We sell engineering kits from a catalogue to schools, college labs and drone clubs. We need a bare frame for a 215 mm FPV racing quadcopter, which learners fit out, run on a bench stand and then race.

1. Volume is 500 a year. We have a general workshop for wood, metal and plastics with 3D printers, and regular suppliers of castings, mouldings, pressings, rubber parts and standard hardware.
2. Motors stand 215 mm apart across the diagonal. The 129.5 mm propellers must clear each other and the frame.
3. Each motor is 28 mm across, with four M3 screws on circles of 16 to 19 mm and a 7 mm shaft end below its base. Peak thrust is 13 N each, all four together, with the stand gripping the 30.5 mm board holes.
4. It carries 0.45 kg of motors, electronics and battery. The battery hangs below on a 15 mm strap.
5. Boards up to 40 mm square mount on M3 patterns of 30.5 or 20 mm, softly, in a stack up to 18 mm high.
6. The camera is a 14 mm cube with M2 threads at the centre of its sides. It tilts up to 30 degrees.
7. The aerial socket needs a 6.5 mm hole, a 10.5 mm flat and at most 5 mm of thickness.
8. The bare frame weighs at most 85 g and fits a 220 × 200 × 65 mm tray.
9. A bared wire touching its arms or body must not cause a short.
10. Learners change a broken arm with one hex key, boards in place. Schools must be able to cut a spare with ordinary machines and cutters, without conductive dust or sharp fibres.
11. Upside-down landings put 50 N on the highest point, and side knocks 20 N. It must spring back and shield the aerial socket from the front.
12. Racing brings gate strikes, hard landings and damp grass.

---

**What full throttle asks of the frame**

Four motors at 13 N lift 52 N. Frame and payload weigh about 0.53 × 9.81 = 5.2 N, so thrust governs, not weight. The stand is the clearest load case: the middle is held and each motor bends its arm upward. Crashes add sharper loads, which fall first on the arms and whatever stands highest.

**Where the motors stand**

A square layout on a 215 mm diagonal puts neighbouring motors 152 mm apart, with 22.5 mm between propellers all round. I stretch it slightly, to 156 mm long and 148 mm wide. The gaps become 26.5 mm fore and aft and 18.5 mm across, which favours the rear propellers, since they follow the front ones in fast flight.

**Four arms in two clamps**

A one-piece plate needs fewer screws, but one broken arm scraps it and brings the boards out. I use four separate arms, clamped in pairs between a long bottom plate and a short brace.

Each arm has two M3 screws 13 mm apart. The outer one ends in a press nut in the brace, the inner one in a standoff. On the longer rear arm, the outer screw sits 65 mm from the motor, so 13 N puts 13 × 78 / 13 = 78 N on it. Tightening to 0.5 N m gives roughly 0.5 / (0.2 × 0.003) = 830 N of preload, so the joint stays shut when new. How much of that the laminate loses to creep is to be tested.

The roots of a pair face each other across a 0.2 mm gap at the centre line, and a knock that closes it is shared.

**A sheet that insulates and can be cut at school**

The flat pieces total about 42 cm³.

- Aluminium conducts, and adds 42 × (2.8 − 1.4) = 59 g to an 80 g frame.
- Carbon-epoxy is about six times as stiff and strong as phenolic laminate, but it conducts and so does its dust.
- Glass-epoxy insulates. At these thicknesses it adds 42 × (1.85 − 1.4) = 19 g and breaks the mass limit; thinned, it could compete, but its dust is sharp fibre.
- Plywood is light. A screw head bears on about 14 mm², so 830 N presses at 59 MPa and crushes it.

Phenolic laminate answers the insulation, dust and mass needs together. Its price is strength: I reckon with 100 MPa and 8.3 GPa in bending.

**Arms and bottom plate under thrust**

The arms are 5 mm thick and 9 mm wide, flaring to 11 mm at the outer screw. The weakest section is through that screw's hole: 13 × 65 = 845 N mm over a section modulus of 29 mm³ gives 29 MPa. From the clamp's edge, 59.6 mm from the motor, the rear arm bends 13 × 59.6³ / (3 × 8,300 × 87) = 1.3 mm.

The 4 mm bottom plate is nearer its limit. With the top plate's help ignored, the worst section between the stand and the clamps lies 24 mm behind the centre, where two vent slots leave 15.2 mm of width. There 2 × 13 × 54 = 1,404 N mm gives 1,404 / (15.2 × 4² / 6) = 35 MPa, a margin of 2.9. A 3 mm plate would see 62 MPa, and its margin of 1.6 is too little beside learners.

Each motor pad has an 8 mm bore for the shaft end and four slots for the screw circles. A horn reaches about 7 mm beyond the motor, forward in front and rearward behind, to meet an obstacle before the motor does.

**A 25 mm bay for boards and strap**

Arm, brace and an 18 mm standoff put the top plate 25 mm above the bottom plate. Soft spacers 5 mm high carry the lowest board and leave 20 mm for the stack. The arm roots stand 70.5 mm apart, so a 40 mm board fits with room for leads.

The bottom plate narrows to 27 mm at the middle, where the strap passes round it under the boards. With 20 mm boards it runs between their spacers. These are 4.5 mm across and swell to 4.7 mm on their screws, which leaves 15.3 mm for the 15 mm strap; 6 mm spacers would leave 14 mm. Motor leads run along the arms, and two slots in the rear brace take cable ties.

**Opening the camera mount**

Fixed cheeks 14 mm apart would leave a 14 mm camera no play as it slides in. Instead, a nylon clip snaps onto each front standoff and carries an ear. The ears swing outward, the camera goes in, they close to 14 mm apart, and its two screws lock them.

The pivot is 9 mm above the brace. Tilted 30 degrees, a 14 mm cube reaches 7 × (cos 30° + sin 30°) = 9.6 mm above and below it. The top plate is therefore forked, 14.6 mm wide, and the lower corner passes behind the brace with about 0.7 mm to spare.

**A soft fin ahead of the aerial**

A rigid guard would pass a landing straight into the top plate. I use a TPU fin that folds, 24 mm high, just ahead of the aerial socket. Its 1.5 mm tab and the 2.5 mm plate make 4 mm under the socket's nut.

A 50 N landing at the fin's peak, 17.7 mm from the rear standoffs on an 81.4 mm span, bends the plate with 50 × 17.7 × 63.7 / 81.4 = 692 N mm, or 37 MPa over 18 mm of width.

**Making 500 a year**

Plates and arms are routed from sheet, which needs no tooling and lets a school repeat an arm. Both faces of an arm are chamfered, so one outline turned over serves left and right. The clips are printed in nylon powder. The fin is moulded, because a print standing upright would fold across its layers. The spacers are cut from tube. Standoffs, press nuts and ISO 7380 screws are bought.

**Building it and changing an arm**

Press the nuts into the braces. Put the inner and board screws up through the bottom plate, turn on the spacers, then lay on arms and braces. Run down the standoffs and fit the outer screws from below. Snap on the camera clips, then fit top plate and fin.

To change an arm, remove the battery, the motor and two arm screws, and slide the arm out. Hold the standoff by its knurl while its lower screw comes out; it stays on the top plate.

**Check against the brief**

The model that follows lacks the flying set and the loose battery pad named below. That set, the battery pad's test and the open work on bench thrust hold up its release.

- Diagonal: met, 215 mm.
- Propeller clearance: met, but tight. The top plate's front corners and the camera clips' jaws stand less than 3 mm outside the discs in plan.
- Motor fit: met; the 8 mm bore clears the 7 mm shaft end, and the slots span the 16 to 19 mm circles.
- Bench thrust: arms and bottom plate hold a single steady pull by calculation, with a margin of 2.9 in the plate. That leaves out the stress raised at holes and slot ends, and fatigue over repeated runs; both must be worked out before release, and the clamps tested. With a 37 g motor and propeller, a rear arm resonates at no more than 84 Hz, or 5,000 rpm; running through that is to be tested.
- Payload and strap: met with 30.5 mm boards. With 20 mm boards the spacers leave 15.3 mm for a 15 mm strap; the strap's fit and their damping are to be tested. Screw heads stand 1.65 mm proud, and a pierced battery burns, so the kit includes a self-adhesive rubber pad. It comes loose, because it covers the board screws and the holes that the stand grips: it goes on after the boards and the bench runs, and no battery may be strapped below without it. At 70 mm long it stops short of the arm screws. Its thickness is to be tested.
- Boards: met for size and height, with 20 mm free; the damping is to be tested.
- Camera: met at 30 degrees. A 19 mm camera would need taller standoffs and other clips.
- Aerial: met, with a 6.5 mm hole, a 10.5 mm flat and 4 mm of thickness.
- Mass: met, 80 g without the battery pad, which may add 5 g. To cover the board screws it must be about 36 mm wide, and solid rubber of 1.2 g/cm³ then reaches 5 g at 5 / (7 × 3.6 × 1.2) = 0.17 cm, no thicker than the screw heads. The pad therefore needs a lighter, cellular rubber; its mass is to be tested with its thickness.
- Tray: met, 198 × 180 × 58 mm.
- Insulation: met for plates and arms, since phenolic laminate and the flying set's glass-epoxy both insulate. Screws and standoffs are metal, but the laminate separates each post from the next.
- Arm change: the frame's screws all take one 2 mm key; the motor's four are not in the model and must take it too; whether fingers can hold the standoff is to be tested.
- School-cut spares: met for the laminate arms, not for the flying set's.
- Fin under 50 N and 20 N: to be tested. Its nose has no fastener and may lift. A tunnel takes the owner's cable tie round the top plate, but 46 mm behind the nose; if the nose still lifts, it needs a fixing of its own. The fin stands ahead of the aerial socket and above it, but whether so soft a blade shields it is part of the test.
- Racing: missed. An arm breaks at about 13 × 100 / 29 = 45 N, after bending 4.4 mm. That absorbs 0.1 J, the energy of the loaded aircraft dropping 19 mm onto one motor. This frame is for building and bench work and must not be flown. A flying set needs its arms and bottom plate in glass-epoxy, a fifth thinner to save mass, which keeps the insulation but gives up school-cut spares. Reckoned at 350 MPa and 20 GPa, its arm absorbs 0.1 × 3.5² × 8.3 / 20 × 4 / 5 = 0.4 J, a drop of about 80 mm. A hard landing can bring far more, so that set would still miss: it needs wider arms or soft feet under the motors, sized for a drop that the buyer must name. Words won't keep a racing frame on the bench, so the kit must include that set; its mass and landing strength are to be worked out and tested. Will the buyer take ready-cut arms as its spares?
- Damp: to be tested on routed edges.
- Volume: suits these processes; not costed.

design.py (build123d, millimetres) builds the pieces and their assembly, and ends with product, the parts list, where each made piece names the folder of its shop programs. Its other words: bodies: what moves as one, the first standing still; joins: how the copies of a body hold; joints: a tree, each at 0 in the pose drawn; holds_by: the pair that keeps a setting, or hand, or load; order: each copy with the way it comes from, and how far; show: about six seconds of the product at work; carries: the load of its use; yearly: how many are made in a year; spec: the ratings, loads, sizes and flows of such a product; tools: tool points with their payload.

FILE: design.py
"""215 mm FPV racing quadcopter frame, without motors, boards, camera or battery, and without the kit's loose battery pad and flying set. Front is +x."""

import math
from collections import namedtuple

from build123d import *


# Layout: a stretched X
MOTOR_X, MOTOR_Y = 78, 74
End = namedtuple("End", "way angle reach bay")  # toward +x or -x; arm to long axis; motor to press nut; middle to arm roots
FRONT = End(1, 59, 58.5, 35)
REAR = End(-1, 61, 65, 35.5)
CLAMP_PITCH = 13  # press nut to standoff, along the arm

# Layers
BOTTOM_T, BRACE_T, TOP_T = 4, 2, 2.5
ARM_T = 5
STANDOFF_L = 18
PLATE_CHAMFER = 0.3
LEAD_IN = 0.3  # at both mouths of each clamp hole
M3, M3_PITCH, M3_CLEAR = 3, 0.5, 3.2

# Arm: x outward from the motor axis, y toward the horn; corners are (x, y, radius)
SHANK_W, ARM_CHAMFER = 9, 0.8
FLARE_START, FLARE_ANGLE, FLARE_R = 14, 4, 150  # the shank widens from this far outside the press nut
ROOT_GAP, ROOT_R = 0.2, 1.2  # the roots of a pair face each other on a flat, and bear there in a crash
PAD_NECK, PAD_NECK_R = -16, 13
PAD_LOBE, PAD_NOTCH = (-6.6, 14, 1.8), (-0.5, 8.5, 4)
PAD_HORN, PAD_END_NOTCH = (21.5, 21.5, 3), (8.6, -1, 7)
PAD_BUMPER = [(14.2, -8, 1.8), (8.2, -14.2, 1.8)]
MOTOR_BORE = 8
MOTOR_PCD = (16, 19)  # the M3 patterns of 22xx and 23xx motors
MOTOR_SCREWS, MOTOR_SLOT_ANGLE = 4, 45
MOTOR_SLOT_R, MOTOR_SLOT_RUN = sum(MOTOR_PCD) / 4, (MOTOR_PCD[1] - MOTOR_PCD[0]) / 2

# Ears of the bottom plate and braces, which follow the arms' edges
EAR_PAST_NUT, EAR_R = 5.4, 2
INSIDE_R = 1.5

# Braces
NUT_HOLE = 4.2
NOSE_X, NOSE_HALF_W, NOSE_R = 49.5, 7.5, 1
TAIL_START = 10  # half width at which the rear brace leaves the arms' edges
TAIL = [(-52, 6, 3), (-49.5, 0, 3)]  # the lobe round a tie slot, and the dip between the two
TIE_SLOT_AT, TIE_SLOT_L, SLOT_W = (-48, 4.7), 4, 2

# Bottom plate
STACK_LARGE, STACK_SMALL = 30.5, 20  # flight stack patterns, M3
FRONT_HALF_W, MID_HALF_W, REAR_HALF_W = 16, 13.5, 10.7
LOBE_R, LOBE_ANGLE, LOBE_BLEND_R = 3.5, 55, 2.5
SHOULDER_X, SHOULDER_JOIN, SHOULDER_R = 32.5, 3, 8  # the front edge sweeps out from x to the ear, inboard of the nut
CENTRE_SLOT_L, CENTRE_SLOT_W = 18, 5
VENT_START, VENT_PITCH, VENT_COUNT, VENT_ANGLE = (17.4, 2.4), 5.6, 3, 50
VENT_RUN = {FRONT: 7.5, REAR: 5}

# Top plate and fin: left halves, from the front
CAMERA_W, CAMERA_PLAY = 14, 0.3  # nano camera, and its play on each side in the top plate's fork; the 19 mm size needs taller standoffs and other brackets
FORK_Y = CAMERA_W / 2 + CAMERA_PLAY
TOP_EDGE = [(27.2, FORK_Y, 7.2), (41, FORK_Y, 9), (46.5, 12.5, 3.8), (42, 17.2, 4), (36, 16, 10), (12, 15.2, 120), (-21, 8.7, 60)]
TAB_EDGE = [(-40.5, 10, 3), (-44.6, 6, 3), (-40.6, 0, 4.5)]
WINDOW = [(16.5, 11, 1.2), (32, 11, 1.2), (26.2, 7.3, 10), (24, 3.5, 1.2)]  # its front edge follows the fork; the plate is whole under the fin
ANTENNA_X, ANTENNA_D = -32.3, 6.5  # SMA bulkhead socket with the 11 mm barrel
ANTENNA_SEAT_D = 10.5  # the tab is flat under its washer and 8 mm nut

TAB_T = 1.5
FIN_NOSE = [(26.3, 0), (24, 4.4), (20, 7.5), (10, 10.8), (0, 12.1), (-6, 12.5)]
FIN_WAIST = [(-13, 10.8), (-20, 9.6), (-28, 9.2)]
FIN_ROWS = [  # x, then (y, z) of rim, knee, neck and crest, which steer each flank
    (27, (4, 0.8), (3, 1), (2, 1.2), (0.8, 1.3)),
    (22.5, (7, 0.9), (5, 1.8), (2.5, 3.3), (0.5, 4.2)),
    (18, (9, 1), (6.3, 2.4), (2.8, 4.7), (0.4, 6.3)),
    (13.5, (10.5, 1), (7.2, 2.6), (3, 5.6), (0.4, 7.9)),
    (9, (11.6, 1), (7.7, 2.8), (3.1, 6.3), (0.4, 9.2)),
    (4.5, (12.3, 1.1), (7.8, 3), (3.1, 6.8), (0.4, 10.3)),
    (0, (12.7, 1.2), (7.4, 3), (2.9, 7), (0.6, 11.4)),
    (-4.5, (13, 1.3), (6.3, 3), (2.4, 7), (1.1, 14)),
    (-9, (12.6, 1.4), (5, 3), (1.8, 7), (1.7, 17.3)),
    (-13.5, (11.5, 1.5), (4, 3), (1.4, 7), (2.1, 20.5)),
    (-18, (10.6, 1.6), (3.4, 2.8), (1.1, 7), (2.3, 23.4)),
    (-22.5, (10.2, 1.6), (3, 2.6), (0.8, 7), (2.2, 24.4)),
    (-27, (10.2, 1.6), (2.8, 2.4), (0.5, 7), (1.8, 23.9)),
    (-31.5, (10.2, 1.6), (2.8, 2.4), (0.4, 7), (1.2, 22)),
]
FIN_TRAILING = [(ANTENNA_X + ANTENNA_SEAT_D / 2, TAB_T), (-24.8, 3.6), (-23.6, 8), (-23.5, 13), (-24.6, 19), (-26.2, 22.6), (-26.2, 25)]  # x, z
FIN_HOLLOW = [(0, 4, 38, 15), (3, 1.5, 32, 8), (6, -3, 22, 3.5), (9, -9, 9, 1.5)]
TUNNEL_X, TUNNEL_Z, TUNNEL_W, TUNNEL_H = -19.5, 3.7, 5.2, 2.8  # for the owner's cable tie round the top plate
TUNNEL_DRAFT = 0.5

# Camera bracket: the left one, about its standoff
CLIP_R, CLIP_H, CLIP_CORNER_R = 4.3, 6.6, 4.2
CLIP_GRIP = 0.3  # the bore is oval: under the waist's size across the jaws, so that they stay sprung, and at its size toward the ear
CLIP_MOUTH, CLIP_LEAD_ANGLE = 4.5, 15  # as far as nylon jaws spring
BRACKET_EAR_L, BRACKET_EAR_T, BRACKET_TIP_R, BRACKET_FRONT_R, BRACKET_BLEND_R = 8.8, 1.6, 0.5, 5, 3.5
CAMERA_SLOT_X, CAMERA_SLOT_L, CAMERA_SLOT_W = -5.8, 3.4, 2.2  # for the camera's M2 pivot screw
SEAT_W, SEAT_T = 4.2, 1.3  # flat seat for that screw's head
SWIVEL = 60  # the ears swing open to let the camera in

# Stack spacer
SPACER_D, SPACER_H, SPACER_BORE = 4.5, 5, 2.7  # slim enough for the strap to pass between 20 mm boards' spacers; the soft bore grips an M3 screw

# Bought parts
HEAD_D, HEAD_H, HEAD_RIM, HEAD_FLAT, HEAD_R = 5.7, 1.65, 0.25, 2.6, 3  # ISO 7380 M3
KEY_AF, KEY_DEPTH, SCREW_POINT = 2, 1.1, 0.35
NUT_SCREW_L = 12  # ends 0.2 inside the press nut, which holds 2.4 of whole thread, as a plain M3 nut does
POST_SCREW_L, STACK_SCREW_L = 16, 6
TOP_SCREW_L, FIN_SCREW_L = 8, 10
NUT_D, NUT_FLANGE_T, NUT_CHAMFER = 6, 1.2, 0.2
NUT_SHANK_L = 1.8
NUT_SHANK_D = NUT_HOLE + 0.1  # serrations 4.5 over their crests, drawn plain
STANDOFF_D, WAIST_D, KNURL_L, WAIST_CONE_L, STANDOFF_CHAMFER = 6, 5, 4.5, 1, 0.3
KNURL_TEETH, KNURL_DEPTH, KNURL_ANGLE = 24, 0.2, 30
THREAD_DEPTH, THREAD_MOUTH = 7.5, 3.2
TAP_DRILL = M3 - M3_PITCH

# Ratings
FRAME_GRAMS = 80
PAYLOAD_KG, THRUST_N = 0.45, 13
LANDING_N, KNOCK_N = 50, 20  # on the fin: landing upside down, and from the side

# Heights: the frame stands on the heads of its arm screws and stack screws
BOTTOM_Z = HEAD_H
ARM_Z = BOTTOM_Z + BOTTOM_T
BRACE_Z = ARM_Z + ARM_T
STANDOFF_Z = BRACE_Z + BRACE_T
TOP_Z = STANDOFF_Z + STANDOFF_L
FIN_Z = TOP_Z + TOP_T
BRACKET_Z = STANDOFF_Z + (STANDOFF_L - CLIP_H) / 2

ON_FLOOR = (Align.CENTER, Align.CENTER, Align.MIN)
HANGING = (Align.CENTER, Align.CENTER, Align.MAX)


def on_frame(end, along, across=0):
    """A point of that end's left arm, in the frame's plan."""
    c, s = math.cos(math.radians(end.angle)), math.sin(math.radians(end.angle))
    return end.way * (MOTOR_X + along * c + across * s), MOTOR_Y + along * s - across * c


def on_arm(end, x, y):
    """A point of the frame's plan, on that end's left arm."""
    c, s = math.cos(math.radians(end.angle)), math.sin(math.radians(end.angle))
    u, v = end.way * x - MOTOR_X, y - MOTOR_Y
    return u * c + v * s, u * s - v * c


def arm_edge(end, side, past_nut):
    """A point on the flared edge of the left arm; side 1 is the horn's, -1 the bay's."""
    half = SHANK_W / 2 + (FLARE_START - past_nut) * math.tan(math.radians(FLARE_ANGLE))
    return on_frame(end, past_nut - end.reach, side * half)


def edge_at(end, side, x=None, y=None):
    """Where that edge reaches x or y."""
    (x0, y0), (x1, y1) = arm_edge(end, side, 0), arm_edge(end, side, 1)
    t = (y - y0) / (y1 - y0) if x is None else (x - x0) / (x1 - x0)
    return x0 + t * (x1 - x0), y0 + t * (y1 - y0)


def both_sides(*points):
    return [(x, side * y) for x, y in points for side in (1, -1)]


def nut_points(*ends):
    return both_sides(*(on_frame(end, -end.reach) for end in ends))


def post_points(*ends):
    return both_sides(*(on_frame(end, -end.reach - CLAMP_PITCH) for end in ends))


def square_points(pitch):
    return both_sides((pitch / 2, pitch / 2), (-pitch / 2, pitch / 2))


def arm_holes(end):
    return [(-end.reach, 0), (-end.reach - CLAMP_PITCH, 0)]


def mirrored(corners):
    """The left half's corners, followed by the right half's."""
    return corners + [(x, -y, r) for x, y, r in reversed(corners) if abs(y) > 1e-6]


def rounded(corners):
    """A face through corners (x, y, radius)."""
    turn = sum(a[0] * b[1] - a[1] * b[0] for a, b in zip(corners, corners[1:] + corners[:1]))
    with BuildSketch(mode=Mode.PRIVATE) as outline:
        Polygon(*[c[:2] for c in (corners if turn > 0 else corners[::-1])], align=None)
        for x, y, radius in corners:
            if radius:
                fillet(outline.vertices().sort_by_distance((x, y, 0))[0], radius)
    return outline.sketch


def ear(end):
    """The corners of an ear's tip, the horn's side first."""
    return [(*arm_edge(end, side, EAR_PAST_NUT), EAR_R) for side in (1, -1)]


def rims(part):
    """The outer edges of a plate's two faces."""
    faces = part.faces().filter_by(Plane.XY).sort_by(Axis.Z)
    return faces[0].outer_wire().edges() + faces[-1].outer_wire().edges()


def clamp_holes(points, d, thickness):
    """Through holes with a lead-in at each mouth, as a tool to take from a plate."""
    with BuildPart(mode=Mode.PRIVATE) as holes:
        with Locations(*points):
            Cylinder(d / 2, thickness, align=ON_FLOOR)
            with Locations(Pos(), Pos(0, 0, thickness) * Rot(180, 0, 0)):
                Cone(d / 2 + LEAD_IN, d / 2, LEAD_IN, align=ON_FLOOR)
    return holes.part


def arm_outline(end):
    half, flare = SHANK_W / 2, FLARE_START - end.reach
    root = [edge_at(end, 1, y=ROOT_GAP / 2), (end.way * end.bay, ROOT_GAP / 2), edge_at(end, -1, x=end.way * end.bay)]
    flank = [PAD_NOTCH, PAD_LOBE, (PAD_NECK, half, PAD_NECK_R), (flare, half, FLARE_R)]
    return rounded([*PAD_BUMPER[::-1], PAD_END_NOTCH, PAD_HORN, *flank, *[(*on_arm(end, *p), ROOT_R) for p in root], *[(x, -y, r) for x, y, r in flank[::-1]]])


def arm(end):
    with BuildPart() as part:
        extrude(arm_outline(end), ARM_T)
        chamfer(rims(part), ARM_CHAMFER)
        with BuildSketch():
            Circle(MOTOR_BORE / 2)
            with PolarLocations(MOTOR_SLOT_R, MOTOR_SCREWS, start_angle=MOTOR_SLOT_ANGLE):
                SlotCenterToCenter(MOTOR_SLOT_RUN, M3_CLEAR)
        extrude(amount=ARM_T, mode=Mode.SUBTRACT)
        add(clamp_holes(arm_holes(end), M3_CLEAR, ARM_T), mode=Mode.SUBTRACT)
    return part.part


def make_front_arm():
    return arm(FRONT)


def make_rear_arm():
    return arm(REAR)


def bottom_screws():
    """The screws whose heads bear on the plate's underside."""
    return nut_points(FRONT, REAR) + post_points(FRONT, REAR) + square_points(STACK_LARGE)


def vent_slots():
    """Both ends of each slanted slot in the bottom plate."""
    c, s = math.cos(math.radians(VENT_ANGLE)), math.sin(math.radians(VENT_ANGLE))
    x, y = VENT_START
    return [[(end.way * (x + k * VENT_PITCH + run * c), side * (y + run * s)) for run in (0, VENT_RUN[end])]
            for end in (FRONT, REAR) for side in (1, -1) for k in range(VENT_COUNT)]


def lobe(x, ahead, behind):
    """The corners of the lobe round a stack hole, between two half widths of the plate."""
    slope = math.radians(LOBE_ANGLE)
    peak = STACK_LARGE / 2 + LOBE_R / math.cos(slope)
    return [(x + (peak - ahead) / math.tan(slope), ahead, LOBE_BLEND_R), (x, peak, LOBE_R), (x - (peak - behind) / math.tan(slope), behind, LOBE_BLEND_R)]


def bottom_outline():
    return rounded(mirrored([
        (*edge_at(FRONT, 1, y=0), INSIDE_R),
        *ear(FRONT), (*arm_edge(FRONT, -1, -SHOULDER_JOIN), SHOULDER_R), (SHOULDER_X, FRONT_HALF_W, SHOULDER_R),
        *lobe(STACK_LARGE / 2, FRONT_HALF_W, MID_HALF_W), *lobe(-STACK_LARGE / 2, MID_HALF_W, REAR_HALF_W),
        (*edge_at(REAR, -1, y=REAR_HALF_W), INSIDE_R), *ear(REAR)[::-1],
        (*edge_at(REAR, 1, y=0), INSIDE_R),
    ]))


def make_bottom_plate():
    with BuildPart() as part:
        extrude(bottom_outline(), BOTTOM_T)
        chamfer(rims(part), PLATE_CHAMFER)
        with BuildSketch():
            with Locations(*square_points(STACK_SMALL)):
                Circle(M3_CLEAR / 2)
            SlotOverall(CENTRE_SLOT_L, CENTRE_SLOT_W)
            for a, b in vent_slots():
                SlotCenterPoint((Vector(a) + Vector(b)) / 2, b, SLOT_W)
        extrude(amount=BOTTOM_T, mode=Mode.SUBTRACT)
        add(clamp_holes(bottom_screws(), M3_CLEAR, BOTTOM_T), mode=Mode.SUBTRACT)
    return part.part


def brace_outline(end):
    if end is FRONT:
        edge = [(NOSE_X, 0, NOSE_R), (*edge_at(end, 1, y=NOSE_HALF_W), INSIDE_R)]
    else:
        edge = [*TAIL[::-1], (*edge_at(end, 1, y=TAIL_START), 2 * INSIDE_R)]
    return rounded(mirrored([*edge, *ear(end), (*edge_at(end, -1, x=end.way * end.bay), EAR_R)]))


def brace(end):
    with BuildPart() as part:
        extrude(brace_outline(end), BRACE_T)
        chamfer(rims(part), PLATE_CHAMFER)
        add(clamp_holes(nut_points(end), NUT_HOLE, BRACE_T), mode=Mode.SUBTRACT)
        add(clamp_holes(post_points(end), M3_CLEAR, BRACE_T), mode=Mode.SUBTRACT)
        if end is REAR:
            with BuildSketch():
                with Locations(*both_sides(TIE_SLOT_AT)):
                    SlotOverall(TIE_SLOT_L, SLOT_W)
            extrude(amount=BRACE_T, mode=Mode.SUBTRACT)
    return part.part


def make_front_brace():
    return brace(FRONT)


def make_rear_brace():
    return brace(REAR)


def top_outline():
    return rounded(mirrored(TOP_EDGE + TAB_EDGE))


def top_windows():
    return [rounded([(x, side * y, r) for x, y, r in WINDOW]) for side in (1, -1)]


def make_top_plate():
    with BuildPart() as part:
        extrude(top_outline(), TOP_T)
        chamfer(rims(part), PLATE_CHAMFER)
        with BuildSketch():
            add(top_windows())
            with Locations((ANTENNA_X, 0)):
                Circle(ANTENNA_D / 2)
        extrude(amount=TOP_T, mode=Mode.SUBTRACT)
        add(clamp_holes(post_points(FRONT, REAR), M3_CLEAR, TOP_T), mode=Mode.SUBTRACT)
    return part.part


def fin_outline():
    with BuildSketch(mode=Mode.PRIVATE) as outline:
        with BuildLine():
            waist = Spline(FIN_NOSE[-1], *FIN_WAIST)
            mirror(waist, about=Plane.XZ)
            Spline(*[(x, -y) for x, y in FIN_NOSE[:0:-1]], *FIN_NOSE)
            Line(*both_sides(FIN_WAIST[-1]))
        make_face()
        add(rounded(mirrored([(*FIN_WAIST[-1], 0), *TAB_EDGE])))
    return outline.sketch


def fin_body():
    """The fin's outside: a lofted blade on a flat tab."""
    height, width, tail = FIN_TRAILING[-1][1], 4 * FIN_NOSE[-1][1], TAB_EDGE[1][0]
    with BuildPart(mode=Mode.PRIVATE) as part:
        for x, rim, knee, neck, crest in FIN_ROWS:
            with BuildSketch(Plane.YZ.offset(x)):
                with BuildLine():
                    Bezier(rim, knee, neck, crest, (0, crest[1]))
                    mirror(about=Plane.YZ)
                    Polyline(rim, (rim[0], 0), (-rim[0], 0), (-rim[0], rim[1]))
                make_face()
        loft()
        with BuildSketch(Plane.XZ):
            with BuildLine():
                Spline(*FIN_TRAILING)
                Polyline(FIN_TRAILING[-1], (tail, height), (tail, TAB_T), FIN_TRAILING[0])
            make_face()
        extrude(amount=width / 2, both=True, mode=Mode.SUBTRACT)
        with Locations((tail, 0)):
            Box(FIN_TRAILING[1][0] - tail, width, TAB_T, align=(Align.MIN, Align.CENTER, Align.MIN))
        extrude(fin_outline(), height, dir=(0, 0, 1), mode=Mode.INTERSECT)
    return part.part


def fin_coring():
    """The hollow in the fin's underside, and the holes through its tab."""
    with BuildPart(mode=Mode.PRIVATE) as coring:
        for z, x, length, width in FIN_HOLLOW:
            with BuildSketch(Plane.XY.offset(z)):
                with Locations((x, 0)):
                    Ellipse(length / 2, width / 2)
        loft()
        with BuildSketch():
            with Locations(*post_points(REAR)):
                Circle(M3_CLEAR / 2)
            with Locations((ANTENNA_X, 0)):
                Circle(ANTENNA_D / 2)
        extrude(amount=TAB_T)
    return coring.part


def fin_tunnel():
    """The way of the cable tie, which narrows from left to right."""
    reach = FIN_NOSE[-1][1]
    with BuildPart(mode=Mode.PRIVATE) as tunnel:
        with BuildSketch(Plane.XZ.offset(-reach)):
            with Locations((TUNNEL_X, TUNNEL_Z + TUNNEL_H / 2)):
                Rectangle(TUNNEL_W, TUNNEL_H)
        extrude(amount=2 * reach, taper=TUNNEL_DRAFT)
    return tunnel.part


def make_fin():
    """Soft, so that it folds in a crash and springs back."""
    with BuildPart() as part:
        add(fin_body())
        add(fin_coring(), mode=Mode.SUBTRACT)
        add(fin_tunnel(), mode=Mode.SUBTRACT)
    return part.part


def standoff_profile():
    """The outside as (radius, z), from the foot to the top."""
    r, c = STANDOFF_D / 2, STANDOFF_CHAMFER
    half = [(r - c, 0), (r, c), (r, KNURL_L), (WAIST_D / 2, KNURL_L + WAIST_CONE_L)]
    return half + [(x, STANDOFF_L - z) for x, z in reversed(half)]


def knurl():
    """The slanted grooves round the standoff's foot, as a tool to take from it."""
    r, length = STANDOFF_D / 2, KNURL_L + WAIST_CONE_L
    twist = math.degrees(length * math.tan(math.radians(KNURL_ANGLE)) / r)
    with BuildSketch(mode=Mode.PRIVATE) as vee:
        Polygon((r - KNURL_DEPTH, 0), (r + KNURL_DEPTH / 2, -1.5 * KNURL_DEPTH), (r + KNURL_DEPTH / 2, 1.5 * KNURL_DEPTH), align=None)
    with BuildPart(mode=Mode.PRIVATE) as grooves:
        with PolarLocations(0, KNURL_TEETH):
            add(Solid.extrude_linear_with_rotation(vee.face(), (0, 0, 0), (0, 0, length), twist))
    return grooves.part


def make_standoff():
    with BuildPart() as part:
        with BuildSketch(Plane.XZ):
            Polygon((0, 0), *standoff_profile(), (0, STANDOFF_L), align=None)
        revolve(axis=Axis.Z)
        Hole(TAP_DRILL / 2)
        with Locations(Pos(0, 0, STANDOFF_L), Rot(180, 0, 0)):
            CounterSinkHole(M3 / 2, THREAD_MOUTH / 2, THREAD_DEPTH, counter_sink_angle=90)
        grooves = knurl()
        with Locations(Pos(), Pos(0, 0, STANDOFF_L) * Rot(180, 0, 0)):
            add(grooves, mode=Mode.SUBTRACT)
    return part.part


def camera_screw_room():
    """The slot through the bracket's ear, and behind it the room for the screw's head and driver."""
    face = CAMERA_W / 2 - post_points(FRONT)[0][1]
    with BuildPart(mode=Mode.PRIVATE) as room:
        with BuildSketch(Plane.XZ.offset(-face)):
            with Locations((CAMERA_SLOT_X, CLIP_H / 2)):
                SlotOverall(CAMERA_SLOT_L, CAMERA_SLOT_W)
        extrude(amount=-SEAT_T)
        with BuildSketch(Plane.XZ.offset(-face - SEAT_T)):
            SlotCenterPoint((-BRACKET_EAR_L, CLIP_H / 2), (CAMERA_SLOT_X, CLIP_H / 2), SEAT_W)
        extrude(amount=-CAMERA_W)
    return room.part


def make_camera_bracket():
    face = CAMERA_W / 2 - post_points(FRONT)[0][1]
    back, bore = face + BRACKET_EAR_T, WAIST_D - CLIP_GRIP
    lip = (CLIP_GRIP + math.sqrt(bore ** 2 - CLIP_MOUTH ** 2)) / 2
    lead = CLIP_R * math.tan(math.radians(CLIP_LEAD_ANGLE))
    with BuildPart() as part:
        with BuildSketch() as plan:
            add(rounded([(-BRACKET_EAR_L, face, BRACKET_TIP_R), (CLIP_R, face, BRACKET_FRONT_R), (CLIP_R, CLIP_R, CLIP_CORNER_R),
                         (-CLIP_R, CLIP_R, CLIP_CORNER_R), (-CLIP_R, back, BRACKET_BLEND_R), (-BRACKET_EAR_L, back, BRACKET_TIP_R)]))
            SlotOverall(WAIST_D, bore, rotation=90, mode=Mode.SUBTRACT)
            Polygon((CLIP_MOUTH / 2, lip), (CLIP_MOUTH / 2 + lead, lip + CLIP_R), (-CLIP_MOUTH / 2 - lead, lip + CLIP_R), (-CLIP_MOUTH / 2, lip),
                    align=None, mode=Mode.SUBTRACT)
            fillet(plan.vertices().group_by(Axis.Y)[-1], BRACKET_TIP_R)
        extrude(amount=CLIP_H)
        add(camera_screw_room(), mode=Mode.SUBTRACT)
    return part.part


def make_stack_spacer():
    """A plain soft sleeve, which insulates and damps the lowest board. The long screws that come with the boards take the short ones' place."""
    with BuildPart() as part:
        Cylinder(SPACER_D / 2, SPACER_H, align=ON_FLOOR)
        Hole(SPACER_BORE / 2)
    return part.part


def make_press_nut():
    with BuildPart() as part:
        Cylinder(NUT_D / 2, NUT_FLANGE_T, align=ON_FLOOR)
        chamfer(part.edges().sort_by(Axis.Z)[-1], NUT_CHAMFER)
        Cylinder(NUT_SHANK_D / 2, NUT_SHANK_L, align=HANGING)
        chamfer(part.edges().sort_by(Axis.Z)[0], NUT_CHAMFER)
        Hole(M3 / 2)
    return part.part


def make_screw(length):
    with BuildPart() as part:
        with BuildSketch(Plane.XZ):
            with BuildLine():
                Polyline((HEAD_FLAT / 2, HEAD_H), (0, HEAD_H), (0, -length), (M3 / 2 - SCREW_POINT, -length),
                         (M3 / 2, SCREW_POINT - length), (M3 / 2, 0), (HEAD_D / 2, 0), (HEAD_D / 2, HEAD_RIM))
                RadiusArc((HEAD_D / 2, HEAD_RIM), (HEAD_FLAT / 2, HEAD_H), -HEAD_R)
            make_face()
        revolve(axis=Axis.Z)
        with BuildSketch(Plane.XY.offset(HEAD_H)):
            RegularPolygon(KEY_AF / 2, 6, major_radius=False)
        extrude(amount=-KEY_DEPTH, mode=Mode.SUBTRACT)
    return part.part


def arm_place(end, side):
    """One outline serves both sides: the other arm of a pair is turned over."""
    heading = side * (90 - end.way * (90 - end.angle))
    over = Pos(0, 0, ARM_T) * Rot(180, 0, 0) if side == end.way else Pos()
    return Pos(end.way * MOTOR_X, side * MOTOR_Y, ARM_Z) * Rot(0, 0, heading) * over


if __name__ == "__main__":
    front_arm, rear_arm, standoff, bracket = make_front_arm(), make_rear_arm(), make_standoff(), make_camera_bracket()
    spacer, nut = make_stack_spacer(), make_press_nut()
    nut_screw, post_screw, stack_screw = make_screw(NUT_SCREW_L), make_screw(POST_SCREW_L), make_screw(STACK_SCREW_L)
    top_screw, fin_screw = make_screw(TOP_SCREW_L), make_screw(FIN_SCREW_L)
    left_post, right_post = post_points(FRONT)
    over = Rot(180, 0, 0)
    assembly = Compound(children=[
        Pos(0, 0, BOTTOM_Z) * make_bottom_plate(),  # Bottom plate-1
        *[arm_place(FRONT, side) * front_arm for side in (1, -1)],  # Front arm
        *[arm_place(REAR, side) * rear_arm for side in (1, -1)],  # Rear arm
        Pos(0, 0, BRACE_Z) * make_front_brace(),  # Front brace-1
        Pos(0, 0, BRACE_Z) * make_rear_brace(),  # Rear brace-1
        *[Pos(*p, STANDOFF_Z) * nut for p in nut_points(FRONT, REAR)],  # Press nut
        *[Pos(*p, BOTTOM_Z) * over * nut_screw for p in nut_points(FRONT, REAR)],  # Outer arm screw
        *[Pos(*p, BOTTOM_Z) * over * post_screw for p in post_points(FRONT, REAR)],  # Inner arm screw
        *[Pos(*p, STANDOFF_Z) * standoff for p in post_points(FRONT, REAR)],  # Standoff
        *[Pos(*p, ARM_Z) * spacer for p in square_points(STACK_LARGE)],  # Stack spacer
        *[Pos(*p, BOTTOM_Z) * over * stack_screw for p in square_points(STACK_LARGE)],  # Stack screw
        Pos(*left_post, BRACKET_Z) * bracket,  # Camera bracket-1
        Pos(*right_post, BRACKET_Z + CLIP_H) * over * bracket,  # Camera bracket-2
        Pos(0, 0, TOP_Z) * make_top_plate(),  # Top plate-1
        Pos(0, 0, FIN_Z) * make_fin(),  # Fin-1
        *[Pos(*p, FIN_Z) * top_screw for p in post_points(FRONT)],  # Top screw
        *[Pos(*p, FIN_Z + TAB_T) * fin_screw for p in post_points(REAR)],  # Fin screw
    ])


def copies(name, count=4):
    return [f"{name}-{k + 1}" for k in range(count)]


def m3_thread(z0, z1):
    return {"male": False, "d": M3, "pitch": M3_PITCH, "from": [0, 0, z0], "to": [0, 0, z1]}


UP, DOWN = [0, 0, 1], [0, 0, -1]
ARMS = copies("Front arm", 2) + copies("Rear arm", 2)
FIN_TIP = max(([x, 0, FIN_Z + crest[1]] for x, *_, crest in FIN_ROWS), key=lambda p: p[2])
CARBON = {"material": "phenolic laminate", "finish": "#3c3e41 plastic"}
RED = "#f23a4c"


def clamp_steps(name, pair):
    """Each arm drops over its inner screw and the brace over both; the standoffs run down on them, and the outer screws follow through the nest."""
    return [*[{"put": [one], "from": UP, "travel": 20} for one in ARMS[pair]],
            {"put": [f"@{name} clamp"], "from": UP, "travel": 25},
            {"put": copies("Standoff")[pair], "from": UP, "travel": 35},
            {"put": copies("Outer arm screw")[pair], "from": DOWN, "travel": 20}]


product = {
    "name": "215 mm FPV racing quadcopter frame",
    "yearly": 500,
    "pieces": {
        "Bottom plate": {"folder": "bottom_plate", **CARBON},
        "Front arm": {"folder": "front_arm", **CARBON},
        "Rear arm": {"folder": "rear_arm", **CARBON},
        "Front brace": {"folder": "front_brace", **CARBON},
        "Rear brace": {"folder": "rear_brace", **CARBON},
        "Top plate": {"folder": "top_plate", **CARBON},
        "Fin": {"folder": "fin", "material": "TPU", "finish": f"{RED} plastic"},
        "Stack spacer": {"folder": "stack_spacer", "material": "TPU", "finish": f"{RED} plastic"},  # 95 Shore A
        "Camera bracket": {"folder": "camera_bracket", "material": "PA12", "finish": "black plastic"},
        "Standoff": {"bought": f"knurled aluminium standoff M3 x {STANDOFF_L}, tapped at both ends, black anodised", "material": "aluminium 6061-T6", "finish": "black",
                     "grams": 0.8, "threads": [m3_thread(0, THREAD_DEPTH), m3_thread(STANDOFF_L, STANDOFF_L - THREAD_DEPTH)]},
        "Press nut": {"bought": "press nut M3, serrated shank, for 2 mm laminate", "material": "stainless steel 303", "finish": "stainless steel", "grams": 0.3,
                      "threads": [m3_thread(NUT_FLANGE_T, -NUT_SHANK_L)]},
        "Stack screw": {"bought": f"ISO7380 M3x{STACK_SCREW_L}"},
        "Outer arm screw": {"bought": f"ISO7380 M3x{NUT_SCREW_L}"},
        "Inner arm screw": {"bought": f"ISO7380 M3x{POST_SCREW_L}"},
        "Top screw": {"bought": f"ISO7380 M3x{TOP_SCREW_L}"},
        "Fin screw": {"bought": f"ISO7380 M3x{FIN_SCREW_L}"},
    },
    "bodies": {"frame": ["Bottom plate-1"], "left bracket": ["Camera bracket-1"], "right bracket": ["Camera bracket-2"]},
    "joins": [[name, plate, "press"] for name, plate in zip(copies("Press nut"), ["Front brace-1"] * 2 + ["Rear brace-1"] * 2)]
             + [[*pair, "press"] for pair in zip(copies("Stack spacer"), copies("Stack screw"))]
             + [[*pair, "snap"] for pair in zip(copies("Camera bracket", 2), copies("Standoff", 2))],  # snapped on, they still turn
    "joints": [
        {"name": "left swivel", "type": "hinge", "on": "frame", "moves": "left bracket", "at": [*post_points(FRONT)[0], BRACKET_Z], "axis": DOWN, "holds_by": ["Camera bracket-1", "Standoff-1"]},
        {"name": "right swivel", "type": "hinge", "on": "frame", "moves": "right bracket", "at": [*post_points(FRONT)[1], BRACKET_Z], "axis": UP, "holds_by": ["Camera bracket-2", "Standoff-2"]},
    ],
    "order": [
        {"group": "front clamp", "steps": [{"put": ["Front brace-1"]}, {"put": copies("Press nut")[:2], "from": UP, "travel": 5}]},
        {"group": "rear clamp", "steps": [{"put": ["Rear brace-1"]}, {"put": copies("Press nut")[2:], "from": UP, "travel": 5}]},
        # The plate lies in a nest that backs the heads of these screws and carries each motor pad on a peg in its bore
        {"put": ["Bottom plate-1"]},
        {"put": copies("Inner arm screw") + copies("Stack screw"), "from": DOWN, "travel": 20},
        {"put": copies("Stack spacer"), "from": UP, "travel": 30},
        *clamp_steps("front", slice(0, 2)),
        *clamp_steps("rear", slice(2, 4)),
        {"put": ["Camera bracket-1"], "path": [[0, -7, 0], [0, 0, 20]]},
        {"put": ["Camera bracket-2"], "path": [[0, 7, 0], [0, 0, 20]]},
        {"put": ["Top plate-1"], "from": UP, "travel": 50},
        {"put": copies("Top screw", 2), "from": UP, "travel": 70},
        {"put": ["Fin-1"], "from": UP, "travel": 65},
        {"put": copies("Fin screw", 2), "from": UP, "travel": 85},
    ],
    "show": [{"move": {"left swivel": SWIVEL}, "seconds": 2}, {"move": {"right swivel": SWIVEL}, "seconds": 2},
             {"move": {"left swivel": 0, "right swivel": 0}, "seconds": 2}],
    "tools": [{"on": "Bottom plate-1", "at": [0, 0, BOTTOM_Z], "payload_kg": PAYLOAD_KG}],
    "carries": [{"on": ["Bottom plate-1"], "newtons": round(9.81 * PAYLOAD_KG, 1)}],
    "spec": {
        "grams": FRAME_GRAMS,
        "mates": [["Bottom plate-1", f"holes {STACK_LARGE}"], ["Bottom plate-1", f"holes {STACK_SMALL}"]],
        "loads": [{"on": name, "newtons": THRUST_N, "way": UP, "at": [*at, BRACE_Z]}
                  for name, at in zip(ARMS, both_sides(on_frame(FRONT, 0), on_frame(REAR, 0)))]
                 + [{"on": "Fin-1", "newtons": newtons, "way": way, "at": FIN_TIP} for newtons, way in ((LANDING_N, DOWN), (KNOCK_N, [0, 1, 0]))],
    },
}
